We sell automation through dealers to small factories, and they keep asking for a six-axis collaborative arm to load machines, pick and inspect beside people. It has to carry 5 kg, gripper included, with the load's centre up to 100 mm in front of the tool face. Reach is 886.5 mm from the shoulder pivot to the centre of the last joint. Two people lift it onto a bench, so keep it under 30 kg. Every joint should do at least 200°/s, and the base and wrist joints should turn 300° or more each way. Repeatability should be 0.05 mm or better. It runs two shifts a day for five years, indoors, at IP54, with no cables outside.

It hangs on our existing control box: 48 V DC behind a 10 A fuse, 200 W on average, and a CAN bus, all through one connector. The tool face is ISO 9409-1-50-4-M6, and a gripper needs 24 V at half an amp there. Our carts have four M8 bolts at 45° to the connector on a 148 mm circle. Two 6 mm dowels sit on the same circle, 10 mm toward the connector from the centre line. If it bumps into someone it must notice and stop. If the power fails it must hold its load, and a service engineer must be able to free a joint by hand. Dealers carry few spares and swap a joint on site with hand tools.

We plan 2,000 a year at a middle price, so cost counts, but not ahead of reliability. We have our own turning, milling, grinding, sheet metal, welding, wiring and test benches. Outside we use foundries, forges, plastic and rubber moulders, heat treaters, platers, composite shops, board assemblers, and the usual gear, motor and bearing catalogues.

---

**What the shoulder and wrist must hold**

The reach is split into 408 mm of upper arm, 376 mm of forearm and 102.5 mm of wrist.

- Shoulder: the load at full reach gives 49 N × 0.8865 m = 43 N m. The arm's own weight adds about 65, so 108 N m.
- With the load 100 mm off the tool face, the longest lever is 784 + √(102.5² + 194²) = 1,003 mm. That makes about 114 N m.
- Wrist: 49 N × 0.219 m = 10.7 N m, about 12 with its own weight.
- Elbow: 49 N × 0.595 m = 29 N m, about 50 with forearm and wrist.

**Two joint sizes, and the other main choices**

| Choice | Taken | Alternative, and why it loses |
|---|---|---|
| Joint sizes | three large, three small | Six large: about 3.5 kg more per wrist joint, so some 34 kg in all. The shoulder's load rises by about 84 N m, past its 133 N m rating |
| Elbow joint | large | A middle size would carry 50 N m and weigh less, but gives dealers a third joint to stock |
| Reducer | strain wave | A planetary with 1 arcmin of backlash lets the tool move 886.5 × 0.00029 = 0.26 mm |
| Brake | pin catch with slip clutch | To hold 114 N m, a friction brake with the same faces needs 114 / 121 / (0.15 × 2 × 0.0196) = 160 N of clamp force, and its coil must pull against that; the pin's coil works against 0.56 N |
| Joint seam | keyholes, tightened from the side | Screws from inside, on Ø99, lie under the Ø110 reducer, so the joint would have to be opened |

Each joint is a T: output at one end, cap at the other, port at the side. Two straight tubes and one curved elbow link the joints.

**What each drive gives**

| | J1 to J3 | J4 to J6 |
|---|---|---|
| Worst standing load | 114 N m | 12 N m |
| Motor × ratio × 80% | 1.4 × 121 × 0.8 = 135 N m | 0.2 × 101 × 0.8 = 16 N m |
| Reducer, mean / peak | 133 / 207 N m | 13.5 / 34 N m |
| Speed | 4,500 rpm / 121 = 223°/s | 4,000 rpm / 101 = 237°/s |

Seal and bearing drag bring a large joint to an estimated 127 N m, still above 114. The reducer's crossed rollers carry the link, so there is no separate output bearing. J1's rollers also take the arm's tilting moment, which must be checked against their data sheet.

The rigid wave generator may run only 0.02 mm off the reducer's axis. The housing's seats are therefore bored in one chucking, and the front bearing and its plate are pressed in. The remaining play allows 0.014 mm.

**Holding without power**

A spring lifts a pin into a spoked star on the motor shaft. The star is clamped between bronze washers, so a moving arm slips to a stop. In a large joint, 305 N × 0.15 × 2 faces × 19.6 mm = 1.8 N m, or about 220 N m at the output. A small joint slips at 33 N m. The solenoid's plunger stands up through the drive board, so with the cap off a finger frees the joint.

The bench passes large clutches from 160 to 300 N m and small ones from 20 to 50. Twelve M4 seam screws hold 12 × 4.8 kN × 0.15 × 49.5 mm = 430 N m; eight M3 hold 80 N m.

**Links**

The upper-arm tube is Ø86 with a 4 mm wall. At 300 N m it bends at 15 MPa, so stiffness governs. Split collars are bonded behind its end flanges and screwed to the ports. The elbow brings the forearm back 121.5 mm. The forearm tube is bonded over spigots and clocked by dowels, which keep J4 parallel to J3.

**Pieces and processes**

At 2,000 arms a year each joint size runs to 6,000, which carries casting dies and moulds.

| Pieces | Material | Process and what it asks |
|---|---|---|
| Housings, elbow | A356 | gravity die cast round a sand core, which forms the wire ways; milled, painted |
| Base | A356 | gravity die cast with 1.5 to 3° of draft; milled, painted |
| Both arm tubes, cable tubes, bearing plates | 6061-T6 | turned |
| Tool ring and flange | 6061-T6 | turned, anodised |
| Collar halves | 6061-T6 | forged, milled |
| Output flanges | C45 large, 7075-T6 small | turned; screw heads bear on slot edges |
| Forearm end | 7075-T6 | turned, slotted |
| Motor shafts | 42CrMo4 | turned, bearing seats ground |
| Brake stars, pins | C45 | cut or turned, hardened, ground |
| Friction washers | phosphor bronze | stamped |
| Brake springs | spring steel | coiled |
| Caps; cable brackets | PC-ABS; PA6 | injection moulded |
| Seam bands, trim rings | NBR | compression moulded |
| Sliding rings | acetal | strip, rolled |
| Gaskets; base cover | foam; 5052 | die cut; laser cut |
| Circuit boards | FR4 | etched and assembled |

Reducers, frameless motors, bearings, seals, encoder rings, solenoids, sockets and screws are bought.

**Wires through turning joints**

Supply and bus cross each joint on its axis, in a tube that shields them from the fast shaft: bore 14 mm in large joints, 8 mm in small. Beyond it they lie in one slack turn. J1 twists 330 mm of wire and J6 192 mm, so a full turn means 360 / 0.33 = 1,090°/m and 1,875°/m. AWG16 carries the supply to the elbow, where a 3.5 A fuse allows thinner wire. A board behind the tool face makes 12 or 24 V for the gripper.

**Building and swapping a joint**

1. Balance the rotor, then press the shaft with its bearings and front plate into the housing.
2. Add reducer, output flange and cable tube, then brake, encoders and boards from the cap side. Test the clutch.
3. Park the seam band, a closed ring, on the joint's housing. Start the seam screws in the port, pass the keyholes over their heads, twist, fit the locating screw, and tighten through the slot (4 mm, or 3.5 at J4's port) with an open-ended torque spanner.
4. Connect the wires with the joints at zero. Fit the sliding rings, stretch the bands over them, and add gaskets and caps.

A swap reverses this. The collars stay on the upper-arm tube.

**Against the brief**

One change asked for below, more free wire in the joints, is not yet in the model that follows and holds up its release.

- 5 kg, 100 mm off the face: the drives meet it by calculation, 114 of 127 N m and 12 of 13.5 N m. Both margins are thin, and the wrist's sum leaves out its seal drag, so test both sizes warm; the rollers' tilting load is still to be checked.
- Reach: met, 886.5 mm.
- Mass: met, 24 kg against 30.
- Speed: met, 223°/s at the slowest joint against 200, but beside people the cap below goes first. Lifting the full load that fast at full reach draws about 114 × 3.89 / 0.8 / 48 = 11.5 A, which the controller allows only briefly.
- Travel of base and wrist: met, ±360° at base and wrist against 300°, though the controller bars poses in which the arm strikes itself. The elbow can't pass a full fold: J4 would lie 408 − 376 = 32 mm from the shoulder's axis, inside the shoulder.
- Repeatability and IP54: to be tested.
- Two shifts for five years: not met as drawn, and the rest is to be tested. The wire twist is three to five times the 360°/m usual for torsion cables and is the main doubt. At that limit a full turn needs 360 / 360 = 1 m of free wire, and the elbow, which stops short of half a turn each way, 180 / 360 = 0.5 m, so the slack turn must become a longer coil; the room for it has still to be worked out and may make the joints bigger. The reducers' life must be worked out too, over about 5 × 250 × 16 = 20,000 hours, from the supplier's rated torque and the real loads.
- 48 V, CAN, one connector, no outside cables: met. The 200 W average is to be measured. The drives may draw 20 A for a second and 40 A for a tenth, so the buyer must confirm that the box's 10 A fuse is a slow one.
- Tool face: met, four M6 on Ø50 round a Ø31.5 recess, with a Ø63 spigot. Cart pattern: met, four Ø8.5 holes on Ø148 at 45°, and two Ø6 dowel holes 10 mm toward the connector. Gripper supply: met, 24 V at 0.8 A against 0.5.
- Noticing contact: to be tested. It is read from motor current, without torque sensors, so gear friction blurs it. At full reach the shoulder alone moves the load at 3.89 × 1.003 = 3.9 m/s, and with the elbow and first wrist joint at full speed too it reaches 3.9 + 3.89 × 0.595 + 4.14 × 0.219 = 7.1 m/s, so beside people the controller must cap the fastest point of arm and load at 0.25 m/s until contact forces have been measured, then at what they allow, which lengthens the cycle there. A slow arm can still pinch, so until those forces are measured only the people testing it, with a stop in hand, may be beside it.
- Holding on power loss: met by calculation, with 160 and 20 N m at the weakest clutches against 114 and 12; the catch itself is still to be tested. A large joint may sink 60° / 121 = 0.5° and a small one 90° / 101 = 0.9° before a spoke catches, and clutch slip adds to that.
- Freeing by hand: met, but the cap must come off, and the arm must be propped first, or it falls. Whole turns made without power aren't sensed and could overtwist the wires, so the controller must have a freed joint's turn confirmed before it moves again.
- Joint swap: possible with hand tools; to be timed. The side spanner is slow, and wires must be threaded.
- Middle price: not costed.

Two more weak spots remain. Clutches may pass the bench at up to 300 and 50 N m, above the reducers' peaks of 207 and 34 N m, so the supplier must confirm rare catches. The tool ring's four M3 screws hold about 43 N m by friction, so with the hardest wrist clutch its dowel takes the rest.

design.py (build123d, millimetres) builds the pieces and their assembly, and ends with product, the parts list, where each made piece names the folder of its shop programs. Its other words: bodies: what moves as one, the first standing still; joins: how the copies of a body hold; joints: a tree, each at 0 in the pose drawn; holds_by: the pair that keeps a setting, or hand, or load; stops: copies that meet at the end of a range; couples: gears, screws, belts and cables; springs: their two ends; order: each copy with the way it comes from, and how far; show: about six seconds of the product at work; stands: false if it is held, hung or bolted down; mounted: what a wall, door or bench holds; carries: the load of its use; yearly: how many are made in a year; spec: the ratings, loads, sizes and flows of such a product; drives: what moves each axis; tools: tool points with their payload; unit: two parts of one bought reducer or screw; harnesses: wires and cables with their ends, holds and runs, cut to length. Part 1 of 3:

FILE: design.py
"""Six-axis collaborative arm, 5 kg payload, 886.5 mm reach: three large and three small joint modules, two tubes and an elbow."""

import math
from functools import cache
from types import SimpleNamespace

from build123d import *


# ---------------------------------------------------------------- links and pose
SHOULDER_HEIGHT = 122
UPPER_ARM = 408
FOREARM = 376
ELBOW_OFFSET = 121.5
TOOL_OFFSET = 94
POSE = (0, 0, 135, -45, 90, 0)  # degrees from the upright zero, J1 to J6
TRAVEL = 360  # each way from that zero; the controller keeps the folded arm from striking itself, and stores each joint's turn, as does its drive board

# ---------------------------------------------------------------- joint modules
# A module's origin is the centre of its T: z runs from the output to the cap, x through the side port.
LARGE = SimpleNamespace(
    name="Large", barrel_d=118, neck_d=116, port=70, out=70.5, mouth=-60.5, blend=1.5, arch_top=-27, arch_r=45, arch_slope=35,
    rim=44.5, lip_d=None, top=81, bead_d=122.5, cap_wall=2.5, cap_edge=9, post_circle=100, posts=(45, 135, 225, 315), recess_d=11,
    rim_d=115, rim_t=3,
    # spigot and pillars of the cap, posts of the encoder board, and the seam band's foot
    cap_seat=116, pillar=28, top_post=12, low_post=17, reader_posts=(60, 180, 300), band_foot=1.5,
    # seam
    flange_t=6, seam_circle=99, seam_count=12, seam_m=4, seam_screw=14, seam_depth=10.5, key_d=8.6, twist=10,
    spigot_d=90, spigot=7, port_room_d=80, lock_m=3, lock_screw=12, lock_at=4, lock_seat=54.5, hub_d=88,
    # strain wave unit, size 25
    size=25, ratio=121, rated=133, peak=207, speed=223, gear_d=110, spline_d=85, pitch_d=64, pilot_d=68, race_d=89, brim_d=87,
    spline=-59, spline_t=10, race=-48, brim_t=3.5, shoulder=-25, gear_m=4, gear_screw=30, gear_depth=9.5, gear_circle=102, gear_count=12,
    spline_circle=77, spline_count=16, cam_m=3, cam_screw=10, cam_circle=28, cam_web=4, nose=-50,
    # motor, bearings and seal (bore, outside, width)
    stator_d=85, stator_bore=52, rotor_bore=35, stack=(-8.5, 14.5), winding=6.5, front_bearing=(35, 47, 7), rear_bearing=(30, 42, 7), tube_bearing=(17, 23, 4), seal=(35, 47, 7),
    plate_d=93, plate_t=9, sleeve_d=94, sleeve_bore=82, room_d=109, floor=-11, deck=26, shaft_bore=21, tail_flats=27, deck_circle=100, wave_w=2, preload=40,
    # slip clutch of the brake: two nested disc springs (outside, bore, thickness, free height), pressed 0.7 to 305 N, and DIN 471 circlips;
    # it slips at 220 N m at the joint, twice the shoulder's 108 N m with 5 kg at full reach, and is tested for 160 to 300 on the bench
    disc=(46.5, 30.5, 0.6, 1.5), discs=2, disc_gap=1.4, clutch_d=47, washer_t=1.5, clip_t=1.5, clip_groove=28.6, clip_back=3.5, clip_lug=5,
    # brake, encoders, boards and cable way
    pin_r=44, pin_angle=108, spokes=6, ring_d=65, pole_pairs=64, tube_d=19, tube_bore=14, board_d=108, way_r=12, lead_r=9, lead_angle=256, data_angle=285, reader_angle=285, bush_bore=12,
    ring_clip=SimpleNamespace(clip_t=1, clip_groove=16.2, clip_back=2.3, clip_lug=3.8),
    # sockets of the drive board (x, y, the way the mouth faces)
    sockets=dict(tube=(0, 31, 270), port=(22, -21, 40), tube_can=(15, 21, 235), port_can=(31, 19, 310), motor=(-28, -15, 270), brake=(-20.5, 39, 75), fused=(3, -28, 90)),
    # free lengths of the leads to them
    tails=dict(tube=32, port=32, fused=29, tube_can=24, port_can=24, motor=80, brake=22, data=18), motor_wire="AWG16 PTFE", amps=12,
    # slack turn of the harness behind the port (angle, radius, depth)
    loop=((35, 32, 18), (80, 32, 15), (130, 30, 10), (180, 28, 7), (235, 27, 10), (290, 24, 16), (335, 13, 16), (0, 2, 8)),
)
SMALL = SimpleNamespace(
    name="Small", barrel_d=77, neck_d=75, port=48, out=54.5, mouth=-45, blend=2, arch_top=-24, arch_r=49, arch_slope=45,
    rim=30, lip_d=78.6, top=60, bead_d=81, cap_wall=2, cap_edge=5, post_circle=63, posts=(60, 180, 300), recess_d=9,
    rim_d=75, rim_t=4.5,
    # spigot and pillars of the cap, and posts of the encoder board; the seam band stands on the flange's full rim
    cap_seat=76.6, pillar=27, top_post=9, low_post=16, reader_posts=(40, 220, 320), band_foot=0,
    # seam
    flange_t=5.5, seam_circle=62, seam_count=8, seam_m=3, seam_screw=12, seam_depth=8, key_d=6.8, twist=12,
    spigot_d=55, spigot=6, port_room_d=48, lock_m=2.5, lock_screw=10, lock_at=3.5, lock_seat=34.8, hub_d=53,
    # strain wave unit, size 14
    size=14, ratio=101, rated=13.5, peak=34, speed=237, gear_d=70, spline_d=50, pitch_d=36, pilot_d=38, race_d=53, brim_d=53,
    spline=-46, spline_t=6, race=-37.5, brim_t=2.5, shoulder=-22.5, gear_m=3, gear_screw=20, gear_depth=7, gear_circle=64, gear_count=8,
    spline_circle=44, spline_count=8, cam_m=2, cam_screw=8, cam_circle=16, cam_web=3, nose=-40,
    # motor, bearings and seal (bore, outside, width)
    stator_d=50, stator_bore=31, rotor_bore=22, stack=(-10.5, 2.5), winding=3.5, front_bearing=(20, 32, 7), rear_bearing=(20, 27, 4), tube_bearing=(10, 15, 4), seal=(20, 28, 4),
    plate_d=57, plate_t=7.5, sleeve_d=58, sleeve_bore=48, room_d=70, floor=-11, deck=9, shaft_bore=12, tail_flats=18, deck_circle=61, wave_w=1.2, preload=20,
    # slip clutch of the brake: one disc spring (outside, bore, thickness, free height), pressed 0.5 to 80 N, and DIN 471 circlips;
    # it slips at 33 N m at the joint, against 12 N m with 5 kg 100 mm off the flange, and is tested for 20 to 50 on the bench
    disc=(31.7, 20.4, 0.4, 1.1), discs=1, disc_gap=0.6, clutch_d=32, washer_t=0.8, clip_t=1.2, clip_groove=19, clip_back=2.6, clip_lug=4,
    # brake, encoders, boards and cable way
    pin_r=26.5, pin_angle=120, spokes=4, ring_d=34, pole_pairs=32, tube_d=11, tube_bore=8, board_d=69, way_r=9, lead_r=6, lead_angle=256, data_angle=90, reader_angle=87, bush_bore=7,
    ring_clip=SimpleNamespace(clip_t=1, clip_groove=9.6, clip_back=1.8, clip_lug=3.3),
    # sockets of the drive board (x, y, the way the mouth faces)
    sockets=dict(tube=(2, -23, 90), port=(14, -18, 50), tube_can=(11, 14, 235), port_can=(22, 16, 290), motor=(-17, -9, 270), brake=(-19.5, 18.5, 85)),
    # free lengths of the leads to them
    tails=dict(tube=26, port=26, tube_can=18, port_can=18, motor=68, brake=22, data=18), motor_wire="AWG22 PTFE", amps=2,
    # slack turn of the harness behind the port (angle, radius, depth)
    loop=((55, 18, 14), (110, 18, 11), (165, 15, 7), (220, 11, 7), (260, 4, 6)),
)
SLANT = 15  # of the cap's rim, rising toward the port
BEAD, BEAD_BLEND = 3.5, 5
LIP, LIP_BLEND = 3.3, 3.5
MOUTH_STEP = 2.2
CAP_DRAFT = 1
FACET_FROM, FACET_SLOPE = 26.5, 30
CAP_SPIGOT, CAP_PLAY = 2, 0.2
GASKET, GASKET_FITTED = 3, 2  # closed-cell foam
BAND_T, BAND_GRIP, SLIDER_T, SLIDER_GAP = 1, 0.6, 1, 1
FOOT_DEPTH, FOOT_GRIP = 0.8, 1.6  # groove for the foot of a large band, and its stretch there
SEAL_LIP, SEAL_FREE, SEAL_TIP, SEAL_LEAN, SEAL_PRESS = 1, 1.6, 0.3, 1.4, 0.3
FIT, GLUE, LEAD_IN = 0.04, 0.1, 0.5  # play of a pilot, play of a bonded seat, chamfer
PILOT, PRESS, SLIP = 1.2, 0.04, 0.02  # length of a pilot, interference of a press fit, play of a floating bearing ring
# The rigid wave generator may run 0.02 off the reducer's axis. Front plate and front bearing are tight; reducer, cam and rear plate have this play,
# which leaves 0.014 at the cam.
CLOSE, BEARING_PRESS = 0.01, 0.01
O_CORD, O_DEPTH, O_WIDTH, PLATE_PLAY, PLATE_WEB = 1.5, 1.15, 2, 0.1, 2
REAR_T, REAR_PILOT, REAR_LIP, WAVE_GAP, WAVE_FREE, WAVE_PLAY = 7, 2, 1, 1.5, 3, 0.1
DECK_SCREWS, RIB, DECK_DEPTH = (80, 160, 200, 280), 8, 6.5
PIN_D, PIN_HEAD_D, PIN_HEAD, STROKE, CATCH = 6, 10, 2, 3, 3
GUIDE_D, GUIDE_H, PIN_CLEAR, PIN_BORE = 10, 10, 0.3, 3.5
# The spring gives 0.30 N with the brake set, five times the weight of pin and plunger, and 0.56 N released.
# The warm solenoid starts with 0.7 N across the whole stroke, and holds with 1.7 N at a quarter of the power.
SPRING_D, SPRING_WIRE, SPRING_COILS, SPRING_FITTED, SPRING_FREE = 3.2, 0.25, 18, 8, 14.5
STAR_T, STAR_GAP, SPOKE_W, CLIP_PLAY = 2, 0.5, 5, 0.1
BUSH_LENGTH, WASHER_T = 8, 0.5
COIL_D, COIL_H, COIL_EARS, COIL_POST, PLUNGER_D, PLUNGER_LENGTH, PLUNGER_HOLE = 15, 16, 20, 8, 2.5, 30, 3.6
ARMATURE_D, ARMATURE_PLAY, ARMATURE_TOP, POLE = 6.5, 0.25, 15.5, (3.5, 7)  # inside the solenoid
RING_T, RING_GAP, DIMPLE_D, DIMPLE_PILOT, CONE_TIP = 4.9, 1.6, 2.2, 1, 0.8
TRACK_W, TRACK_PROUD, POLE_W = 7, 0.35, 1.5  # the magnet tracks of an encoder ring, which run 0.35 off their reader's package
POST_AF, POST_STUD, PILLAR_WAY, BOARD_T = 5, 6, 7.5, 1.6
DATA_INSET = 13
BRACKET_W, BRACKET_T, BRACKET_H = 7, 2.4, 5
EYE_LENGTH, EYE_W, EYE_H, EYE_BAR, EYE_SLOT, TIE_H = 5.8, 4, 8.2, 2.2, (1.6, 3.2), 5  # for a tie 2.5 wide

for j in (LARGE, SMALL):
    j.step_d = j.neck_d - 2 * (BAND_T + SLIDER_T)
    j.front = j.shoulder + j.plate_t  # back of the front plate
    j.front_seat = j.shoulder + PLATE_WEB  # floor of its bearing's seat
    j.collar = j.front_seat + j.front_bearing[2]  # the shaft's shoulder behind that bearing
    j.rear = j.deck + REAR_T  # top of the rear plate
    j.rear_seat = j.rear - REAR_LIP - WAVE_GAP - j.rear_bearing[2]
    j.star = j.deck + GUIDE_H + PIN_HEAD + STAR_GAP
    j.washers = (j.star - j.washer_t, j.star + STAR_T)
    j.clips = (j.washers[0] - j.disc_gap - j.clip_t, j.washers[1] + j.washer_t)
    j.disc_free = j.disc[3] + (j.discs - 1) * j.disc[2]  # free height of the stack
    j.motor_ring = j.clips[1] + j.clip_t
    j.tail_d, j.tail = j.rear_bearing[0], j.motor_ring + RING_T
    j.reader = j.rear + j.low_post  # underside of the encoder board
    j.output_ring = j.reader + BOARD_T + RING_GAP
    j.board = j.rear + j.pillar  # underside of the drive board
    j.boss = j.board + BOARD_T + j.top_post  # underside of the cap's screw seats
    j.tube_from, j.tube_to = -j.out + 2.5, j.output_ring + RING_T + 0.5
    j.web = -j.out + 0.5  # seat of the output screws
    j.race_depth = j.web + j.gear_screw + 1 - j.spline - j.spline_t  # of their threads in the reducer
    j.journal, j.tube_seat = j.tube_bearing[0], j.tail - j.tube_bearing[2]  # the cable tube's turned ends, and the floor of its bearing's seat
    j.ring_groove = (j.output_ring - j.ring_clip.clip_t, j.output_ring + CLIP_PLAY)  # for the circlip under the output encoder's ring
    j.gasket_d = j.cap_seat - 2 * CAP_PLAY
    j.band = j.rim_t - j.out  # the seam band's lower edge
    j.bracket = (j.bush_bore / 2 - 0.5, j.board_d / 2 - j.way_r + 3)  # outer faces of its two tie eyes
    j.bracket_screws = (j.bracket[0] + 7.5, j.bracket[1] - 7.5)

# ---------------------------------------------------------------- base
BASE_D, BASE_T, BASE_EDGE, BASE_NECK_D, BASE_DRAFT = 170, 22, 2, 120, 1.5
BASE_H = SHOULDER_HEIGHT - LARGE.out
BOLT_CIRCLE, BOLT_D, BOLT_SEAT_D, BOLT_SEAT = 148, 8.5, 14, 20
DOWEL_D, DOWEL_ASIDE = 6, 10
BLOCK_W, BLOCK_H, BLOCK_FACE, BLOCK_BLEND, BLOCK_TOP_BLEND, BLOCK_FOOT_BLEND = 42, 42, 82, 12, 1.5, 1
BASE_ROOM_D, BASE_ROOM_H = 104, 33
COVER_D, COVER_T, COVER_RECESS, COVER_CIRCLE, COVER_GASKET_D = 130, 1.5, 4.5, 120, 112
SOCKET_Z, SOCKET_W, SOCKET_RECESS = 21, 34, 4
SOCKET_D, SOCKET_LENGTH, SOCKET_FLANGE, SOCKET_HOLES = 22, 20, 3, 25
EARTH_R, EARTH_ANGLE, LUG_T = 45, 100, 0.8
ANCHOR_ANGLE, ANCHOR_T, ANCHOR_W, ANCHOR_BAR, ANCHOR_REACH = 0, 2, 8, 5, 10

# ---------------------------------------------------------------- upper arm, elbow, forearm
ARM_D, ARM_BORE = 86, 78
ARM_FLANGE = LARGE.spigot - GLUE  # ends just inside the port, so that the collar bears on the port's face
ARM_LENGTH = UPPER_ARM - 2 * (LARGE.port - LARGE.spigot)
COLLAR_D, COLLAR_H, COLLAR_RIM, COLLAR_WAIST, COLLAR_WAIST_D, COLLAR_END_D, COLLAR_SPLIT = 117, 30, 3, 21, 101, 91, 0.4
COLLAR_SEAT, COLLAR_SEAT_D, COLLAR_SCREWS = 12, 7.5, (-75, -15, 15, 75)
COLLAR_DOWEL, COLLAR_DOWEL_CIRCLE, COLLAR_ANGLES = 16, 103, (90, -90)
ELBOW_REACH, ELBOW_RISE = 72, ELBOW_OFFSET - LARGE.out
ELBOW_ROWS = ((0, 116), (10, 115), (20, 112), (30, 106), (40, 99), (50, 91), (60, 84), (70, 79), (80, 76), (90, 75))  # angle round the bend, width
ELBOW_WALL, ELBOW_FLANGES, ELBOW_BORE = 5, (15, 6), 56
FORE_BORE, FORE_SEAT_D, FORE_LAP, FORE_FLANGE, FORE_WEB, FORE_WALL, FORE_WAY = 68, 70, 25, 3, 6, 3, 46
KEY_D, KEY_LENGTH, KEY_AT, KEY_PROUD, KEYWAY_DEPTH, KEYWAY_LENGTH = 3, 8, 3, 1, 1.5, 5.5  # dowels that clock the forearm's ends
MOUNT_LENGTH, MOUNT_W, MOUNT_H, ARM_MOUNT, ELBOW_MOUNT, FORE_MOUNT = 13, 8, 4, 50, 23, 5
TRIM_W = 6.5
FORE_SPIGOT = TRIM_W + FORE_LAP
FORE_LENGTH = FOREARM - ELBOW_REACH - SMALL.port - 2 * TRIM_W

# ---------------------------------------------------------------- tool end, ISO 9409-1-50-4-M6
TOOL_RING_T = 9
TOOL_H = TOOL_OFFSET - SMALL.out - TOOL_RING_T
TOOL_SPIGOT_D, TOOL_SPIGOT, TOOL_RECESS_D, TOOL_RECESS, TOOL_CIRCLE, TOOL_DEPTH = 63, 7, 31.5, 8, 50, 6
TOOL_ROOM_D, TOOL_FLOOR, TOOL_PILOT, TOOL_SCREW_CIRCLE, TOOL_SCREW_SEAT = 56, 12, 2, 65, 3.5
TOOL_BOARD_D, TOOL_BOARD_CIRCLE, TOOL_BOARD_POST, TOOL_BOARD_SCREWS = 54, 46, 3, (0, 110, 250)
TOOL_TIE_X, TOOL_TIE_HOLE, TOOL_TIE_PITCH = 4, 3, 7
TOOL_SLOT = 3.6  # length of the tool ring's slot for the dowel
# pins 1 to 8 of the tool socket, with the lead colours of IEC 61076-2-104
TOOL_NETS = {"GND": "white", "V_TOOL": "brown", "IO2": "green", "IO3": "yellow", "IO0": "grey", "AI1": "pink", "IO1": "blue", "AI0": "red"}
TOOL_SOCKETS = dict(power=(14, 17, 270), can=(14, -16, 90), leads=(-9, 0, 180))
PLUG_Z, PLUG_D, PLUG_TIP, PLUG_SEAT = 22, 10, 49, 37

# ---------------------------------------------------------------- screws: pitch, clearance hole, socket head, key
METRIC = {2: (0.4, 2.4, 3.8, 1.5), 2.5: (0.45, 2.9, 4.5, 2), 3: (0.5, 3.4, 5.5, 2.5), 4: (0.7, 4.5, 7, 3), 6: (1, 6.6, 10, 5)}
UP = (Align.CENTER, Align.CENTER, Align.MIN)
DOWN = (Align.CENTER, Align.CENTER, Align.MAX)
FLIP = Rot(180, 0, 0)


def sin(angle):
    return math.sin(math.radians(angle))


def cos(angle):
    return math.cos(math.radians(angle))


def tan(angle):
    return math.tan(math.radians(angle))


def polar(r, angle, z=0):
    return (r * cos(angle), r * sin(angle), z)


def evenly(count):
    """Angles of a screw ring that straddles the x axis."""
    return [(k + 0.5) * 360 / count for k in range(count)]


def ring(circle, angles, z=0, turn=Location()):
    return [Pos(*polar(circle / 2, a, z)) * turn for a in angles]


def broken(corners):
    """A turned outline of (diameter, z) or (diameter, z, chamfer) corners, as (radius, z) points."""
    points = [Vector(c[0] / 2, c[1]) for c in corners]
    out = []
    for k, (corner, p) in enumerate(zip(corners, points)):
        sides = (points[k - 1], points[(k + 1) % len(points)])
        out += [p + (q - p).normalized() * corner[2] for q in sides] if len(corner) > 2 else [p]
    return [(round(p.X, 4), round(p.Y, 4)) for p in out]


def section(corners):
    """The half section of a turned outline, to be revolved about z."""
    with BuildSketch(Plane.XZ) as sketch:
        with BuildLine():
            Polyline(broken(corners), close=True)
        make_face()
    return sketch.sketch


def sleeve(bore, d, z0, z1):
    return [(bore, z0), (d, z0), (d, z1), (bore, z1)]


def drill_depth(m, depth):
    return depth + 3 * METRIC[m][0]


@cache
def tapped(m, depth):
    """A blind tapped hole, down from z = 0, with the run-out and point of its drill."""
    core, deep = m - METRIC[m][0], drill_depth(m, depth)
    with BuildPart() as hole:
        revolve(section([(0, 0), (m, 0), (m, -depth), (core, -depth), (core, -deep), (0, -deep - core / 2 * tan(20))]), Axis.Z)
    return hole.part


def slanted(z):
    """A plane parallel to the cap's rim that crosses the axis at z."""
    return Plane((0, 0, z), x_dir=(cos(SLANT), 0, sin(SLANT)), z_dir=(-sin(SLANT), 0, cos(SLANT)))


def oval(d, z):
    """Where such a plane cuts a cylinder of diameter d."""
    with BuildSketch(slanted(z)) as sketch:
        Ellipse(d / 2 / cos(SLANT), d / 2)
    return sketch.sketch


# ================================================================ seams
def port_face(j):
    """A housing's port: z points out of it, x toward its locating screw."""
    return Plane((j.port, 0, 0), x_dir=(0, 0, 1), z_dir=(1, 0, 0)).location


def lock_place(j):
    return Pos(j.lock_seat, 0, -j.lock_at) * Rot(0, 90, 0)


def port_bore(j):
    return [(0, 0), (j.spigot_d + 2 * LEAD_IN, 0), (j.spigot_d, -LEAD_IN), (j.spigot_d, -j.spigot), (0, -j.spigot)]


def port_cuts(j):
    """Spigot bore, seam screw ring and locating screw hole, under a port face at z = 0."""
    with BuildPart() as cuts:
        revolve(section(port_bore(j)), Axis.Z)
        with Locations(ring(j.seam_circle, evenly(j.seam_count))):
            add(tapped(j.seam_m, j.seam_depth))
        with Locations(lock_place(j)):
            Cylinder(METRIC[j.lock_m][2] / 2 + 0.25, 6, align=UP)
            Cylinder(j.lock_m / 2, j.lock_screw, align=DOWN)
    return cuts.part


def keyholes(j):
    """Each hexagon head enters by the wide end; a twist brings it over the slot."""
    with BuildSketch() as sketch:
        for a in evenly(j.seam_count):
            with BuildLine(mode=Mode.PRIVATE):
                way = CenterArc((0, 0), j.seam_circle / 2, a, j.twist)
            SlotArc(way, METRIC[j.seam_m][1])
            with Locations(polar(j.seam_circle / 2, a + j.twist)):
                Circle(j.key_d / 2)
    return sketch.sketch


def notch_sizes(j):
    """Width of the notch for the locating screw, and how far its floor lies inside the port."""
    return j.lock_m + 0.1, j.lock_at - j.lock_m / 2 - 0.3


def lock_notch(j):
    width, floor = notch_sizes(j)
    with BuildPart() as notch:
        with Locations((j.spigot_d / 2 - 3, 0, -floor)):
            Box(10, width, j.spigot, align=DOWN)
    return notch.part


# ================================================================ housings
def rim_height(j):
    """Top of the spigot that centres the cap"""
    return j.rim + CAP_SPIGOT / cos(SLANT)


def rebate_height(j):
    """Where the cap bears on its gasket"""
    return rim_height(j) + GASKET_FITTED / cos(SLANT)


def arch(j):
    """Seen from the side: below this line the barrel steps in to the neck."""
    peak, half = j.arch_top + j.arch_r * (1 / cos(j.arch_slope) - 1), j.barrel_d / 2 + 10
    foot = peak - half * tan(j.arch_slope)
    with BuildSketch(Plane.XZ) as sketch:
        Polygon((0, peak), (-half, foot), (-half, foot - 20), (half, foot - 20), (half, foot), align=None)
        fillet(sketch.vertices().sort_by(Axis.Y)[-1], j.arch_r)
    return sketch.sketch


def housing_outside(j):
    """The T as one solid."""
    with BuildPart() as body:
        with Locations((0, 0, j.mouth - 6)):
            Cylinder(j.barrel_d / 2, j.top - j.mouth, align=UP, rotation=(0, 0, 180))
        with BuildSketch(Plane(port_face(j))):
            Circle(j.neck_d / 2)
        extrude(amount=-j.port)
        fillet([e for e in body.edges() if e.geom_type not in (GeomType.LINE, GeomType.CIRCLE)], j.blend)
        extrude(arch(j), amount=j.barrel_d, both=True, mode=Mode.SUBTRACT)
        with Locations((0, 0, j.mouth)):
            Cylinder(j.neck_d / 2, j.arch_top + 1 - j.mouth, align=UP, rotation=(0, 0, 180))
        if j.lip_d:
            loft([oval(j.barrel_d - 0.4, j.rim - LIP - LIP_BLEND), oval(j.lip_d, j.rim - LIP), oval(j.lip_d, j.rim + 5)], ruled=True)
        split(bisect_by=slanted(rim_height(j)), keep=Keep.BOTTOM)
    return body.part


def housing_room(j, stock=0):
    """What the sand core leaves as cast: the room under the cap, the pockets round the motor and the cable way to the port"""
    mid, wide = (j.sleeve_d + j.room_d) / 4, (j.room_d - j.sleeve_d) / 2
    clear = math.degrees((RIB + wide) / 2 / mid)
    first, second = DECK_SCREWS[:2]
    with BuildPart() as room:
        with BuildSketch(Plane.YZ.offset(j.sleeve_d / 4)):
            Circle(j.port_room_d / 2)
        extrude(amount=j.port - j.sleeve_d / 4)
        revolve(section([(0, j.mouth), (j.barrel_d, j.mouth), (j.barrel_d, j.floor, 2), (j.sleeve_d, j.floor, 2), (j.sleeve_d, j.deck + stock), (0, j.deck + stock)]), Axis.Z, mode=Mode.SUBTRACT)
        with BuildPart() as pockets:
            with BuildSketch(Plane.XY.offset(j.floor + 3)):
                for start, end in ((-first, first), (first, second), (second, 360 - second), (-second, -first)):
                    with BuildLine(mode=Mode.PRIVATE):
                        way = CenterArc((0, 0), mid, start + clear, end - start - 2 * clear)
                    SlotArc(way, wide)
            extrude(amount=j.deck + stock - j.floor - 3)
            fillet(pockets.edges().group_by(Axis.Z)[0], 2.5)
        with Locations((0, 0, j.deck + stock)):
            Cylinder(j.room_d / 2, j.top - j.deck, align=UP)
    return room.part


def housing_bores(j):
    """(diameter, up to z) from the mouth: reducer, front plate, stator, rear plate's pilot"""
    return [(j.gear_d, j.shoulder), (j.plate_d, j.front), (j.stator_d + GLUE, j.stack[1]), (j.sleeve_bore, j.deck)]


def housing_bore_outline(j):
    corners, z = [(0, j.mouth)], j.mouth
    for d, to in housing_bores(j):
        corners += [(d + 2 * LEAD_IN, z), (d, z + LEAD_IN), (d, to)] if to < j.deck else [(d, z), (d, to)]
        z = to
    return corners + [(0, j.deck)]


def collar_dowels(port):
    return [port * at for at in ring(COLLAR_DOWEL_CIRCLE, COLLAR_ANGLES)]


def housing(j):
    with BuildPart() as part:
        add(housing_outside(j))
        add(housing_room(j), mode=Mode.SUBTRACT)
        revolve(section(housing_bore_outline(j)), Axis.Z, mode=Mode.SUBTRACT)
        extrude(oval(j.bead_d + 4, rim_height(j)) - oval(j.cap_seat, rim_height(j)), amount=-CAP_SPIGOT, mode=Mode.SUBTRACT)
        if j is LARGE:
            with Locations(collar_dowels(port_face(j))):
                Hole(DOWEL_D / 2, COLLAR_DOWEL / 2 + 1)
        if j.rim_d < j.neck_d:
            revolve(section(sleeve(j.rim_d, j.barrel_d + 8, j.mouth, j.mouth + MOUTH_STEP)), Axis.Z, mode=Mode.SUBTRACT)
        with Locations(port_face(j)):
            add(port_cuts(j), mode=Mode.SUBTRACT)
        with Locations(ring(j.gear_circle, evenly(j.gear_count), j.shoulder, FLIP)):
            add(tapped(j.gear_m, j.gear_depth), mode=Mode.SUBTRACT)
        with Locations(ring(j.deck_circle, DECK_SCREWS, j.deck)):
            add(tapped(3, DECK_DEPTH), mode=Mode.SUBTRACT)
    return part.part


# ================================================================ caps
def cap_section(j, inset):
    """Wall, edge and top of a cap, inset from its outside."""
    low, high = j.rim - j.barrel_d / 4, j.top - inset
    radius = lambda z: j.barrel_d / 2 - inset - (z - j.rim) * tan(CAP_DRAFT)
    with BuildSketch(Plane.XZ) as sketch:
        Polygon((0, low), (radius(low), low), (radius(high), high), (0, high), align=None)
        corner = sketch.vertices().group_by(Axis.Y)[-1].sort_by(Axis.X)[-1]
        if j.lip_d:
            chamfer(corner, j.cap_edge - 0.6 * inset)
            fillet([v for v in sketch.vertices() if v.X > 1 and v.Y > j.rim], 3 - inset)
        else:
            fillet(corner, j.cap_edge - inset)
    return sketch.sketch


def screw_recesses(j, grow):
    """The pockets for the cap screws, open toward the edge."""
    floor, d = j.boss + j.cap_wall - grow, j.recess_d + 2 * grow
    with BuildPart() as pockets:
        for a in j.posts:
            with BuildSketch(Plane.XY.offset(floor)):
                with Locations(polar(j.post_circle / 2 + 8, a)):
                    SlotCenterToCenter(16, d - 1.5, rotation=a)
            extrude(amount=j.top + 1 - floor, taper=-15)
    return pockets.part


def cap_rebate(j):
    """The cap's rim stands on the housing and round its spigot, which take a push or knock. The mouth flares toward the port, where the spigot leans"""
    seat, flare = j.cap_seat + CAP_PLAY, (CAP_SPIGOT + LEAD_IN) * sin(SLANT)
    mouth = Pos(flare / 2, 0, flare / 2 * tan(SLANT)) * oval(seat + flare + CAP_PLAY, j.rim - LEAD_IN)
    return [mouth, oval(seat, rim_height(j)), oval(seat - 0.1, rebate_height(j))]


def cap_body(j, inset):
    """The cap as a solid; with an inset of its wall, the room inside it."""
    d, bead = j.barrel_d - 2 * inset, j.bead_d
    with BuildPart() as body:
        revolve(cap_section(j, inset), Axis.Z)
        if j.lip_d:
            for side in (1, -1):
                facet = Plane((0, side * FACET_FROM, j.top), z_dir=(0, side * sin(FACET_SLOPE), cos(FACET_SLOPE)))
                split(bisect_by=facet.offset(-inset), keep=Keep.BOTTOM)
        add(screw_recesses(j, inset), mode=Mode.SUBTRACT)
        if inset:
            loft(cap_rebate(j), ruled=True)
        else:
            split(bisect_by=slanted(j.rim + 1), keep=Keep.TOP)
            loft([oval(bead, j.rim), oval(bead - 0.2, j.rim + BEAD)])
            step = bead - 0.2 - (d - 0.9)
            loft([oval(bead - 0.2 - step * fall, j.rim + BEAD + BEAD_BLEND * k / 4) for k, fall in enumerate((0, 0.14, 0.48, 0.8, 1))])
            with Locations(ring(j.post_circle, j.posts, j.boss)):
                Cylinder(METRIC[3][1] / 2, j.cap_wall, align=UP, mode=Mode.SUBTRACT)
    return body.part


def cap(j):
    with BuildPart() as part:
        add(cap_body(j, 0))
        add(cap_body(j, j.cap_wall), mode=Mode.SUBTRACT)
    return part.part


def cap_gasket(j):
    with BuildPart() as part:
        with BuildSketch():
            for d, mode in ((j.gasket_d, Mode.ADD), (j.room_d, Mode.SUBTRACT)):
                Ellipse(d / 2 / cos(SLANT), d / 2, mode=mode)
        extrude(amount=GASKET)
    return part.part


# ================================================================ base
BASE_PORT = Pos(0, 0, BASE_H) * Rot(0, 0, 90)
SOCKET_SEAT = Plane((SOCKET_RECESS - BLOCK_FACE, 0, SOCKET_Z), x_dir=(0, 0, 1), z_dir=(-1, 0, 0)).location
SOCKET_SCREWS = [Pos(x * SOCKET_HOLES / 2, y * SOCKET_HOLES / 2) for x in (-1, 1) for y in (-1, 1)]
BASE_DOWELS = [(-DOWEL_ASIDE, side * math.sqrt(BOLT_CIRCLE**2 / 4 - DOWEL_ASIDE**2), 0) for side in (1, -1)]


def base_blank(stock=0):
    """Flange, neck and connector block round a room that is open below."""
    lean = 2 * tan(BASE_DRAFT)
    with BuildPart() as body:
        with BuildSketch(Plane.XY.offset(BOLT_SEAT - 2)) as plan:
            Circle(BASE_NECK_D / 2 - 0.8)
            Rectangle(BASE_D / 2 + 5, BLOCK_W, align=(Align.MAX, Align.CENTER))
            fillet([v for v in plan.vertices() if -BASE_NECK_D / 2 < v.X < 0], BLOCK_BLEND)
            split(bisect_by=Plane.YZ.offset(-BASE_NECK_D / 3), keep=Keep.BOTTOM)
        extrude(amount=BLOCK_H - BOLT_SEAT + 2, taper=2)
        fillet([e for e in body.edges().group_by(Axis.Z)[-1] if abs(e.center().Y) > 1], BASE_EDGE)
        with BuildSketch(Plane((-BLOCK_FACE, 0, BOLT_SEAT - 2))):
            Rectangle(10, BLOCK_W)
        extrude(amount=2 - BOLT_SEAT - stock, taper=-2)
        revolve(section([(0, -stock), (BASE_D + lean * stock, -stock), (BASE_D - lean * BASE_T, BASE_T, BASE_EDGE), (BASE_NECK_D, BASE_T),
                         (BASE_NECK_D - lean * (BASE_H - BASE_T - BASE_EDGE), BASE_H - BASE_EDGE), (LARGE.rim_d - 1.8 * stock, BASE_H + stock), (0, BASE_H + stock)]), Axis.Z)
        revolve(section([(0, -stock), (BASE_ROOM_D + 2 * lean * stock, -stock), (BASE_ROOM_D - 2 * lean * BASE_ROOM_H, BASE_ROOM_H, 1),
                         (LARGE.port_room_d + lean * (BASE_H - BASE_ROOM_H), BASE_ROOM_H), (LARGE.port_room_d - lean * stock, BASE_H + stock), (0, BASE_H + stock)]), Axis.Z, mode=Mode.SUBTRACT)
        split(bisect_by=Plane((-BLOCK_FACE - stock, 0, SOCKET_Z), z_dir=(1, 0, -lean / 2 if stock else 0)))
        fillet([e for e in body.edges().filter_by(GeomType.CIRCLE) if abs(e.center().Z - BLOCK_H) < 0.01 and e.radius > BASE_ROOM_D / 2], BLOCK_TOP_BLEND)
        fillet([e for e in body.edges().filter_by(Axis.X) if abs(e.center().Z - BASE_T) < 0.01], BLOCK_FOOT_BLEND)
    return body.part


def make_base():
    with BuildPart() as part:
        add(base_blank())
        with Locations(BASE_PORT):
            add(port_cuts(LARGE), mode=Mode.SUBTRACT)
        with Locations(ring(BOLT_CIRCLE, evenly(4), BASE_T)):
            CounterBoreHole(BOLT_D / 2, BOLT_SEAT_D / 2, BASE_T - BOLT_SEAT)
        with Locations(BASE_DOWELS):
            Hole(DOWEL_D / 2)
        Cylinder(COVER_D / 2 + 0.25, COVER_RECESS, align=UP, mode=Mode.SUBTRACT)
        Cylinder(COVER_GASKET_D / 2 + 0.25, COVER_RECESS + GASKET_FITTED, align=UP, mode=Mode.SUBTRACT)
        with Locations(ring(COVER_CIRCLE, evenly(4), COVER_RECESS, FLIP) + ring(2 * EARTH_R, [EARTH_ANGLE, ANCHOR_ANGLE], BASE_ROOM_H, FLIP)):
            add(tapped(3, DECK_DEPTH), mode=Mode.SUBTRACT)
        with BuildSketch(Plane(SOCKET_SEAT)):
            RectangleRounded(SOCKET_W + 1, SOCKET_W + 1, 4.5)
        extrude(amount=SOCKET_RECESS, mode=Mode.SUBTRACT)
        with Locations(SOCKET_SEAT):
            Cylinder(SOCKET_D / 2 + 0.25, BLOCK_FACE - BASE_ROOM_D / 2 + 2, align=DOWN, mode=Mode.SUBTRACT)
            with Locations(SOCKET_SCREWS):
                add(tapped(3, DECK_DEPTH + 1), mode=Mode.SUBTRACT)
    return part.part


def make_base_cover():
    with BuildPart() as part:
        with BuildSketch():
            Circle(COVER_D / 2)
            with Locations(ring(COVER_CIRCLE, evenly(4))):
                Circle(METRIC[3][1] / 2, mode=Mode.SUBTRACT)
        extrude(amount=COVER_T)
    return part.part


def make_base_gasket():
    with BuildPart() as part:
        Cylinder(COVER_GASKET_D / 2, GASKET, align=UP)
        Hole(BASE_ROOM_D / 2)
    return part.part


def make_base_socket():
    """Push-pull panel socket with a square, sealed flange: two power pins, earth and the CAN pair."""
    with BuildPart() as part:
        with BuildSketch():
            RectangleRounded(SOCKET_W, SOCKET_W, 4)
        extrude(amount=SOCKET_FLANGE)
        Cylinder(SOCKET_D / 2, SOCKET_LENGTH, align=DOWN)
        revolve(section(sleeve(SOCKET_D - 7, SOCKET_D - 3, -10, SOCKET_FLANGE)), Axis.Z, mode=Mode.SUBTRACT)
        with Locations((0, 0, SOCKET_FLANGE)):
            with PolarLocations(4.5, 5):
                Hole(1.2, 10)
            with Locations(SOCKET_SCREWS):
                CounterSinkHole(METRIC[3][1] / 2, 3.36, counter_sink_angle=90)
    return part.part


# ================================================================ upper arm
def arm_tube_outline():
    d, lap = LARGE.spigot_d - FIT, ARM_FLANGE
    return [(ARM_BORE, 0, LEAD_IN), (d, 0, LEAD_IN), (d, lap), (ARM_D, lap), (ARM_D, ARM_LENGTH - lap), (d, ARM_LENGTH - lap), (d, ARM_LENGTH, LEAD_IN), (ARM_BORE, ARM_LENGTH, LEAD_IN)]


def make_arm_tube():
    with BuildPart() as part:
        revolve(section(arm_tube_outline()), Axis.Z)
        with Locations(Pos(0, 0, LARGE.spigot), Pos(0, 0, ARM_LENGTH - LARGE.spigot) * FLIP):
            add(lock_notch(LARGE), mode=Mode.SUBTRACT)
    return part.part


def collar_section(stock=0):
    bore, rim, waist, end = (ARM_D + GLUE) / 2, COLLAR_D / 2, (COLLAR_WAIST_D / 2, COLLAR_WAIST), COLLAR_END_D / 2
    with BuildSketch(Plane.XZ) as sketch:
        with BuildLine():
            Polyline((end, COLLAR_H), (bore - stock / 2, COLLAR_H), (bore - 1.7 * stock, -stock), (rim + stock / 30, -stock), (rim - 0.1, COLLAR_RIM))
            RadiusArc((rim - 0.1, COLLAR_RIM), waist, -30)
            RadiusArc(waist, (end, COLLAR_H), 30)
        make_face()
    return sketch.sketch


def make_collar_half():
    """Two of these are bonded round the upper-arm tube, behind its end flange, and screwed and dowelled to a port's face."""
    with BuildPart() as part:
        revolve(collar_section(), Axis.Z)
        split(bisect_by=Plane.YZ.offset(COLLAR_SPLIT / 2))
        with Locations(ring(LARGE.seam_circle, COLLAR_SCREWS, COLLAR_H)):
            CounterBoreHole(METRIC[4][1] / 2, COLLAR_SEAT_D / 2, COLLAR_H - COLLAR_SEAT)
        with Locations((COLLAR_DOWEL_CIRCLE / 2, 0)):
            Hole(DOWEL_D / 2, COLLAR_DOWEL / 2)
    return part.part


# ================================================================ elbow and forearm
ELBOW_PORTS = (Rot(0, 0, 90) * FLIP, Plane((ELBOW_REACH, 0, ELBOW_RISE), x_dir=(0, 0, -1), z_dir=(1, 0, 0)).location)


def elbow_sections(wall):
    """Ovals that fan round the bend, from the large port on z = 0 to the small one."""
    big, small, faces = LARGE.neck_d / 2, SMALL.neck_d / 2, []
    for angle, width in ELBOW_ROWS:
        inner = Vector(ELBOW_REACH - (ELBOW_REACH - big) * cos(angle), 0, (ELBOW_RISE - small) * sin(angle))
        outer = Vector(ELBOW_REACH - (ELBOW_REACH + big) * cos(angle), 0, (ELBOW_RISE + small) * sin(angle))
        across, long, wide = (inner - outer).normalized(), (inner - outer).length / 2 - wall, width / 2 - wall
        with BuildSketch(Plane((inner + outer) / 2, x_dir=across, z_dir=across.cross(Vector(0, 1, 0)))) as sketch:
            with BuildLine():
                for turns in (range(a, a + 31, 10) for a in range(-15, 345, 30)):
                    Spline([(long * cos(a), wide * sin(a)) for a in turns], tangents=[(-long * sin(a), wide * cos(a)) for a in (turns[0], turns[-1])])
            make_face()
        faces.append(sketch.sketch)
    return faces


def elbow_outside():
    with BuildPart() as body:
        loft(elbow_sections(0))
    return body.part


def elbow_room():
    """The cored room, drawn in behind both port faces"""
    with BuildPart() as room:
        loft(elbow_sections(ELBOW_WALL))
        with Locations((ELBOW_REACH - ELBOW_FLANGES[1], 0, ELBOW_FLANGES[0])):
            Box(150, 150, 100, align=(Align.MAX, Align.CENTER, Align.MIN), mode=Mode.INTERSECT)
        for d, port, flange in zip((LARGE.port_room_d, ELBOW_BORE), ELBOW_PORTS, ELBOW_FLANGES):
            with Locations(port):
                Cylinder(d / 2, flange + 3, align=DOWN)
    return room.part


def key_place(angle):
    """Inner end of the dowel in a bonded spigot; z points out along it."""
    return Rot(0, 0, angle) * Pos(FORE_SEAT_D / 2 + KEY_PROUD - KEY_LENGTH, 0, TRIM_W + KEY_AT) * Rot(0, 90, 0)


def elbow_spigot():
    """The forearm tube is bonded over it: 2 MPa in the epoxy at the elbow's peak torque"""
    seat = FORE_SEAT_D - GLUE
    with BuildPart() as spigot:
        revolve(section([(ELBOW_BORE, 0), (SMALL.step_d, 0), (SMALL.step_d, TRIM_W - 1), (seat, TRIM_W - 1), (seat, FORE_SPIGOT, 0.2), (ELBOW_BORE, FORE_SPIGOT)]), Axis.Z)
        with Locations(key_place(0)):
            Cylinder(KEY_D / 2, 2 * KEY_LENGTH, mode=Mode.SUBTRACT)
    return spigot.part


def make_elbow():
    with BuildPart() as part:
        add(elbow_outside())
        add(elbow_room(), mode=Mode.SUBTRACT)
        with Locations(ELBOW_PORTS[0]):
            add(port_cuts(LARGE), mode=Mode.SUBTRACT)
        with Locations(ELBOW_PORTS[1]):
            add(elbow_spigot())
    return part.part


def forearm_tube_outline():
    d, far = SMALL.neck_d, FORE_LENGTH
    return [(FORE_SEAT_D, 0, LEAD_IN), (d, 0, 0.3), (d, far, 0.3), (FORE_SEAT_D, far, LEAD_IN), (FORE_SEAT_D, far - FORE_LAP), (FORE_BORE, far - FORE_LAP), (FORE_BORE, FORE_LAP), (FORE_SEAT_D, FORE_LAP)]


def make_forearm_tube():
    """Two keyways in line keep J4's axis parallel to J3's."""
    with BuildPart() as part:
        revolve(section(forearm_tube_outline()), Axis.Z)
        with BuildSketch(Plane.XY, Plane.XY.offset(FORE_LENGTH - KEYWAY_LENGTH)):
            with Locations((FORE_SEAT_D / 2, 0)):
                RectangleRounded(2 * KEYWAY_DEPTH, KEY_D + FIT, 1)
        extrude(amount=KEYWAY_LENGTH, mode=Mode.SUBTRACT)
    return part.part


def forearm_end_outline():
    j = SMALL
    bore, seat, tip = FORE_WAY, FORE_SEAT_D - GLUE, LEAD_IN - j.spigot
    return [(bore, tip, LEAD_IN), (j.spigot_d - FIT, tip, LEAD_IN), (j.spigot_d - FIT, 0), (j.step_d, 0), (j.step_d, FORE_FLANGE), (j.hub_d, FORE_FLANGE), (j.hub_d, TRIM_W), (seat, TRIM_W),
            (seat, FORE_SPIGOT, 0.2), (seat - 2 * FORE_WALL, FORE_SPIGOT, LEAD_IN), (seat - 2 * FORE_WALL, TRIM_W + FORE_WEB), (bore, TRIM_W + FORE_WEB, LEAD_IN)]


def make_forearm_end():
    """Carries the wrist; the tube ends level with its groove, which leaves 3.5 for the spanner."""
    with BuildPart() as part:
        revolve(section(forearm_end_outline()), Axis.Z)
        extrude(keyholes(SMALL), amount=FORE_FLANGE, mode=Mode.SUBTRACT)
        add(lock_notch(SMALL), mode=Mode.SUBTRACT)
        with Locations(key_place(180)):
            Cylinder(KEY_D / 2, 2 * KEY_LENGTH, mode=Mode.SUBTRACT)
    return part.part


def trim_ring_outline():
    """Squeezed between the two end faces, it seals the seam."""
    bore, d, bead = SMALL.step_d - BAND_GRIP, SMALL.neck_d + 0.6, SMALL.neck_d - 2
    return [(bore, 0), (bead, -SEAL_PRESS), (d, 0.3), (d, TRIM_W - 0.3), (bead, TRIM_W + SEAL_PRESS), (bore, TRIM_W)]


def make_trim_ring():
    with BuildPart() as part:
        revolve(section(trim_ring_outline()), Axis.Z)
    return part.part


# ================================================================ tool end
PLUG_PLACE = Pos(-PLUG_SEAT, 0, PLUG_Z) * Rot(0, -90, 0)


def tool_ring_outline():
    j, low = SMALL, -TOOL_RING_T - TOOL_PILOT
    return [(j.port_room_d, low, LEAD_IN), (TOOL_ROOM_D - FIT, low, LEAD_IN), (TOOL_ROOM_D - FIT, -TOOL_RING_T), (j.neck_d, -TOOL_RING_T, 0.3), (j.neck_d, 0, 0.3),
            (j.spigot_d, 0, LEAD_IN), (j.spigot_d, -j.spigot), (j.port_room_d, -j.spigot)]


def make_tool_ring():
    """The pilot centres it on the tool flange; the dowel, in a radial slot, only clocks it."""
    with BuildPart() as part:
        revolve(section(tool_ring_outline()), Axis.Z)
        with Locations(ring(SMALL.seam_circle, evenly(SMALL.seam_count))):
            Hole(SMALL.seam_m / 2)
        add(port_cuts(SMALL), mode=Mode.SUBTRACT)
        with Locations(ring(TOOL_SCREW_CIRCLE, evenly(4))):
            CounterBoreHole(METRIC[3][1] / 2, 3, TOOL_SCREW_SEAT)
        with BuildSketch():
            with Locations(ring(TOOL_SCREW_CIRCLE, [90])):
                SlotOverall(TOOL_SLOT, KEY_D + FIT, rotation=90)
        extrude(amount=-TOOL_RING_T, mode=Mode.SUBTRACT)
    return part.part

def tool_flange_outline():
    return [(0, TOOL_RECESS), (TOOL_RECESS_D, TOOL_RECESS), (TOOL_RECESS_D, 0, LEAD_IN), (TOOL_SPIGOT_D, 0, LEAD_IN), (TOOL_SPIGOT_D, TOOL_SPIGOT), (SMALL.neck_d, TOOL_SPIGOT, LEAD_IN),
            (SMALL.neck_d, TOOL_H, 0.3), (TOOL_ROOM_D, TOOL_H, LEAD_IN), (TOOL_ROOM_D, TOOL_FLOOR), (0, TOOL_FLOOR)]


def make_tool_flange():
    with BuildPart() as part:
        revolve(section(tool_flange_outline()), Axis.Z)
        with Locations(ring(TOOL_CIRCLE, evenly(4), 0, FLIP)):
            add(tapped(6, TOOL_DEPTH), mode=Mode.SUBTRACT)
        with Locations(ring(TOOL_CIRCLE, [180])):
            Hole(DOWEL_D / 2, TOOL_DEPTH)
        with Locations(ring(TOOL_SCREW_CIRCLE, evenly(4), TOOL_H)):
            add(tapped(3, DECK_DEPTH + 1.5), mode=Mode.SUBTRACT)
        with Locations(ring(TOOL_SCREW_CIRCLE, [90], TOOL_H)):
            Hole(1.5, 5)
        with Locations(ring(TOOL_BOARD_CIRCLE, TOOL_BOARD_SCREWS, TOOL_FLOOR)):
            add(tapped(2, 4.5), mode=Mode.SUBTRACT)
        with Locations(PLUG_PLACE):
            Cylinder(PLUG_D / 2 + 0.5, 2, align=UP, mode=Mode.SUBTRACT)
            Cylinder(4, 12, align=DOWN, mode=Mode.SUBTRACT)
    return part.part


def make_tool_socket():
    """M8 eight-pin socket, IEC 61076-2-104, screwed in from outside."""
    tip = PLUG_TIP - PLUG_SEAT
    with BuildPart() as part:
        revolve(section([(0, -8), (8, -8, 0.4), (8, 0), (PLUG_D + 0.5, 0), (PLUG_D + 0.5, 1.5), (8, 1.5), (8, 2.5), (PLUG_D, 2.5, 0.3), (PLUG_D, tip - 2.5, 0.3), (8, tip - 2.5), (8, tip, 0.6), (0, tip)]), Axis.Z)
        with Locations((0, 0, tip)):
            Hole(0.35, 4)
            with PolarLocations(2, 7):
                Hole(0.35, 4)
    return part.part


# ================================================================ output side of a joint
def output_flange_outline(j):
    """Only its rim is seen."""
    face, recess = -j.out, j.spline_circle + METRIC[j.gear_m][2] + 1
    tip, back, pilot = face - j.spigot + LEAD_IN, face + j.flange_t, j.spline + PILOT
    floor, top = j.step_d - 2 * FOOT_DEPTH, j.band + j.band_foot
    band_seat = [(floor, j.band), (floor, top), (j.step_d, top)] if j.band_foot else [(j.step_d, j.band)]
    return [(j.tube_bore, j.web, 0.3), (recess, j.web), (recess, tip, 0.3), (j.spigot_d - FIT, tip, LEAD_IN), (j.spigot_d - FIT, face), (j.rim_d, face, 0.3), (j.rim_d, j.band, 0.3),
            *band_seat, (j.step_d, back), (j.hub_d, back), (j.hub_d, j.spline, 0.3), (j.pilot_d - FIT, j.spline), (j.pilot_d - FIT, pilot, 0.3), (j.pilot_d - 4, pilot),
            (j.pilot_d - 4, j.spline), (j.journal, j.spline, 0.3), (j.journal, j.tube_from), (j.tube_bore, j.tube_from)]


def output_flange(j):
    with BuildPart() as part:
        revolve(section(output_flange_outline(j)), Axis.Z)
        extrude(Pos(0, 0, -j.out - j.spigot) * keyholes(j), amount=j.spigot + j.flange_t, mode=Mode.SUBTRACT)
        with Locations(ring(j.spline_circle, evenly(j.spline_count), j.web)):
            Hole(METRIC[j.gear_m][1] / 2)
        with Locations((0, 0, -j.out)):
            add(lock_notch(j), mode=Mode.SUBTRACT)
    return part.part


def tube_shoulders(j):
    return j.spline + LEAD_IN, j.tube_seat - 1


def cable_tube_outline(j):
    """Keeps the wires off the motor shaft and carries the output encoder: its foot is pressed into the output flange,
    and its journal runs in a sealed bearing in the shaft's tail, which also shuts the reducer's grease in"""
    foot, journal, (low, high) = j.journal + PRESS, j.journal - SLIP, tube_shoulders(j)
    groove, (z0, z1) = j.ring_clip.clip_groove, j.ring_groove
    return [(j.tube_bore, j.tube_from, 0.2), (foot, j.tube_from, 0.3), (foot, low), (j.tube_d, low), (j.tube_d, high), (journal, high),
            (journal, z0), (groove, z0), (groove, z1), (journal, z1), (journal, j.tube_to, 0.4), (j.tube_bore, j.tube_to, 0.2)]


def dimple(j):
    """Mouth of the seat for the output ring's set screw; z points out of it."""
    return Pos((SLIP - j.journal) / 2, 0, j.output_ring + RING_T / 2) * Rot(0, -90, 0)


def cable_tube(j):
    """The encoder's ring stands on a circlip, which sets its reading gap; a cone-point screw in the dimple clocks it, and it is bonded."""
    with BuildPart() as part:
        revolve(section(cable_tube_outline(j)), Axis.Z)
        with Locations(dimple(j)):
            CounterSinkHole(DIMPLE_PILOT / 2, DIMPLE_D / 2, 2, 90)
    return part.part


def cable_bush(j):
    """One in each end of the tube guards the twisting wires"""
    t = (j.tube_bore - j.bush_bore) / 2
    return turned([(j.bush_bore, -t, 0.3), (j.journal, -t), (j.journal, 0), (j.tube_bore, 0), (j.tube_bore, BUSH_LENGTH - t, 0.2), (j.bush_bore, BUSH_LENGTH - t)])


def slider_width(j):
    return j.mouth - SEAL_FREE - j.band - j.band_foot


def seam_band_outline(j):
    """Grips the output side; past the sliding ring it ends in a greased lip that presses on the housing's mouth.
    A large band is held by a foot, stretched into the flange's groove under the sliding ring"""
    tip, bore, tip_d = j.mouth + SEAL_PRESS, j.neck_d - 2 * BAND_T - BAND_GRIP, j.neck_d - 2 * SEAL_LEAN
    toe, top = j.step_d - 2 * FOOT_DEPTH - FOOT_GRIP, j.band + j.band_foot
    foot = [(bore, top), (toe, top), (toe, j.band)] if j.band_foot else [(bore, j.band)]
    return [*foot, (j.neck_d, j.band, 0.3), (j.neck_d, j.mouth - SEAL_LIP), (tip_d, tip), (tip_d - 2 * SEAL_TIP, tip), (bore, j.mouth - SEAL_FREE)]


def sliding_ring(j):
    """A split strip that carries the band over the screw heads"""
    with BuildPart() as part:
        revolve(section(sleeve(j.step_d, j.step_d + 2 * SLIDER_T, 0, slider_width(j))), Axis.Z, 360 - math.degrees(2 * SLIDER_GAP / j.step_d))
    return part.part


def turned(corners):
    with BuildPart() as part:
        revolve(section(corners), Axis.Z)
    return part.part


# ================================================================ strain wave unit, bought
def raceway(j):
    """Height of the crossed rollers' middle, and half their diagonal."""
    return (j.race + j.shoulder - j.brim_t) / 2, j.size / 6


def with_holes(corners, circle, count, d, z, depth=None):
    with BuildPart() as part:
        revolve(section(corners), Axis.Z)
        with Locations(ring(circle, evenly(count), z)):
            Hole(d / 2, depth)
    return part.part


def circular_spline(j):
    back, step, teeth = j.spline + j.spline_t, j.spline + PILOT + 0.3, j.pitch_d + 0.2
    outline = [(j.pilot_d, j.spline, 0.3), (j.spline_d, j.spline, 0.3), (j.spline_d, back), (teeth, back), (teeth, step), (j.pilot_d, step)]
    return with_holes(outline, j.spline_circle, j.spline_count, METRIC[j.gear_m][1], j.spline)


def inner_race(j):
    (mid, half), front, back = raceway(j), j.spline + j.spline_t, j.shoulder - j.brim_t - 0.5
    outline = [(j.pitch_d + 1, front), (j.race_d, front, LEAD_IN), (j.race_d, mid - half), (j.race_d - 2 * half, mid), (j.race_d, mid + half), (j.race_d, back), (j.pitch_d + 1, back)]
    return with_holes(outline, j.spline_circle, j.spline_count, j.gear_m, front, j.race_depth)


def outer_race(j):
    (mid, half), back, bore = raceway(j), j.shoulder - j.brim_t, j.race_d + 0.06
    outline = [(bore, j.race), (j.gear_d - CLOSE, j.race, LEAD_IN), (j.gear_d - CLOSE, back, 0.3), (bore, back), (bore, mid + half), (bore - 2 * half, mid), (bore, mid - half)]
    return with_holes(outline, j.gear_circle, j.gear_count, METRIC[j.gear_m][1], j.race)


def flexspline(j):
    tip, teeth, brim, bore = j.spline + PILOT + 0.3, j.spline + j.spline_t, j.shoulder - j.brim_t, j.pitch_d - 1.6
    outline = [(bore, tip), (j.pitch_d, tip), (j.pitch_d, teeth), (bore + 1, teeth), (bore + 1, brim + 1), (j.brim_d, brim + 1), (j.brim_d, brim), (j.gear_d - FIT, brim),
               (j.gear_d - FIT, j.shoulder, LEAD_IN), (j.brim_d, j.shoulder), (j.brim_d, brim + 1.5), (bore, brim + 1.5)]
    return with_holes(outline, j.gear_circle, j.gear_count, METRIC[j.gear_m][1], brim)


def wave_generator(j):
    front, back, d, seat, web = j.spline + PILOT + 0.5, j.nose + 1.5, j.pitch_d - 1.8, shaft_seats(j)[0][0] + CLOSE, j.nose - j.cam_web
    ball, pocket = j.size / 5, j.cam_circle + METRIC[j.cam_m][2] + 1
    race = d - 1.5 * ball
    with BuildPart() as part:
        revolve(section([(j.shaft_bore, web), (pocket, web), (pocket, front), (d, front, 0.3), (d, back, 0.3), (seat, back, 0.3), (seat, j.nose), (j.shaft_bore, j.nose)]), Axis.Z)
        for z0, z1 in ((front, front + ball / 3), (back - ball / 3, back)):
            revolve(section(sleeve(race - 0.7 * ball, race + 0.7 * ball, z0, z1)), Axis.Z, mode=Mode.SUBTRACT)
        with Locations(ring(j.cam_circle, evenly(4), web)):
            Hole(METRIC[j.cam_m][1] / 2)
    return part.part


# ================================================================ motor, shaft and bearing plates
def stator(j):
    """18 slots, with potted end turns."""
    z0, z1 = j.stack
    with BuildPart() as part:
        revolve(section([(j.stator_bore, z0), (j.stator_d, z0), (j.stator_d, z1, 0.3), (j.stator_bore, z1)]), Axis.Z)
        with Locations((0, 0, z0)):
            with PolarLocations(j.stator_bore / 2, 18):
                Box(4, j.stator_bore / 26, z1 - z0, align=UP, mode=Mode.SUBTRACT)
        low, high = z0 - j.winding, z1 + j.winding
        revolve(section([(j.stator_bore + 2.5, low, 1), (j.sleeve_bore - 1.5, low, 1), (j.sleeve_bore - 1.5, high, 1), (j.stator_bore + 2.5, high, 1)]), Axis.Z)
    return part.part


def rotor(j):
    """16 magnets on a steel hub."""
    d = j.stator_bore - 1
    with BuildPart() as part:
        revolve(section([(j.rotor_bore, j.stack[0], LEAD_IN), (d, j.stack[0]), (d, j.stack[1]), (j.rotor_bore, j.stack[1])]), Axis.Z)
        with Locations((0, 0, j.stack[0])):
            with PolarLocations(d / 2, 16):
                Box(d / 10, d / 40, j.stack[1] - j.stack[0], align=UP, mode=Mode.SUBTRACT)
    return part.part


def shaft_seats(j):
    """(diameter, from, to) of the two ground bearing seats, k5."""
    return [(j.front_bearing[0] + 0.01, j.nose, j.collar), (j.rear_bearing[0] + 0.01, j.rear_seat, j.rear - REAR_LIP)]


def clip_grooves(j):
    """(from, to) of each: the disc springs press both circlips against the outer flanks."""
    return [(j.clips[0], j.clips[0] + j.clip_t + CLIP_PLAY), (j.clips[1] - CLIP_PLAY, j.motor_ring)]


def flats_from(j):
    return j.washers[0] - 0.3


def motor_shaft_outline(j, stock=0):
    (front, _, _), (rear, _, rear_end) = shaft_seats(j)
    shoulder, collar, magnets, tail, seat = j.front_bearing[0] + 3, j.rotor_bore + 3, j.rotor_bore - GLUE, j.tail_d - FIT, j.tube_bearing[1] + SLIP
    grooves = [corner for z0, z1 in clip_grooves(j) for corner in ((tail, z0), (j.clip_groove, z0), (j.clip_groove, z1), (tail, z1))]
    return [(j.shaft_bore, j.nose, 0.3), (front + stock, j.nose, 0.4 + stock / 2), (front + stock, j.collar), (shoulder, j.collar), (shoulder, j.collar + 1), (collar, j.collar + 2),
            (collar, j.stack[0]), (magnets, j.stack[0]), (magnets, j.rear_seat, 0.3), (rear + stock, j.rear_seat), (rear + stock, rear_end), (tail, rear_end + 1), *grooves,
            (tail, j.tail, 0.3), (seat, j.tail, 0.3), (seat, j.tube_seat), (j.shaft_bore, j.tube_seat)]


def motor_shaft(j):
    with BuildPart() as part:
        revolve(section(motor_shaft_outline(j)), Axis.Z)
        with Locations((0, 0, flats_from(j))):
            with PolarLocations(j.tail_flats / 2 - FIT, 2):
                Box(3, j.tail_d, j.tail - flats_from(j), align=(Align.MIN, Align.CENTER, Align.MIN), mode=Mode.SUBTRACT)
        with Locations(ring(j.cam_circle, evenly(4), j.nose, FLIP)):
            add(tapped(j.cam_m, j.cam_screw - j.cam_web + 1), mode=Mode.SUBTRACT)
    return part.part


def bearing_ring(sizes, outer):
    bore, d, width = sizes
    land, ball = bore + 0.32 * (d - bore), (d - bore) / 10
    if outer:
        return turned([(land + 0.06, 0), (d, 0, 0.3), (d, width, 0.3), (land + 0.06, width), (land + 0.06, width / 2 + ball), (land + 0.06 - ball, width / 2), (land + 0.06, width / 2 - ball)])
    return turned([(bore, 0, 0.3), (land, 0), (land, width / 2 - ball), (land - ball, width / 2), (land, width / 2 + ball), (land, width), (bore, width, 0.3)])


def seal_seat(j):
    """Floor of the lip seal's bore."""
    return j.front_seat - 1.5


def o_ring_place(j):
    return j.front - O_DEPTH / 2
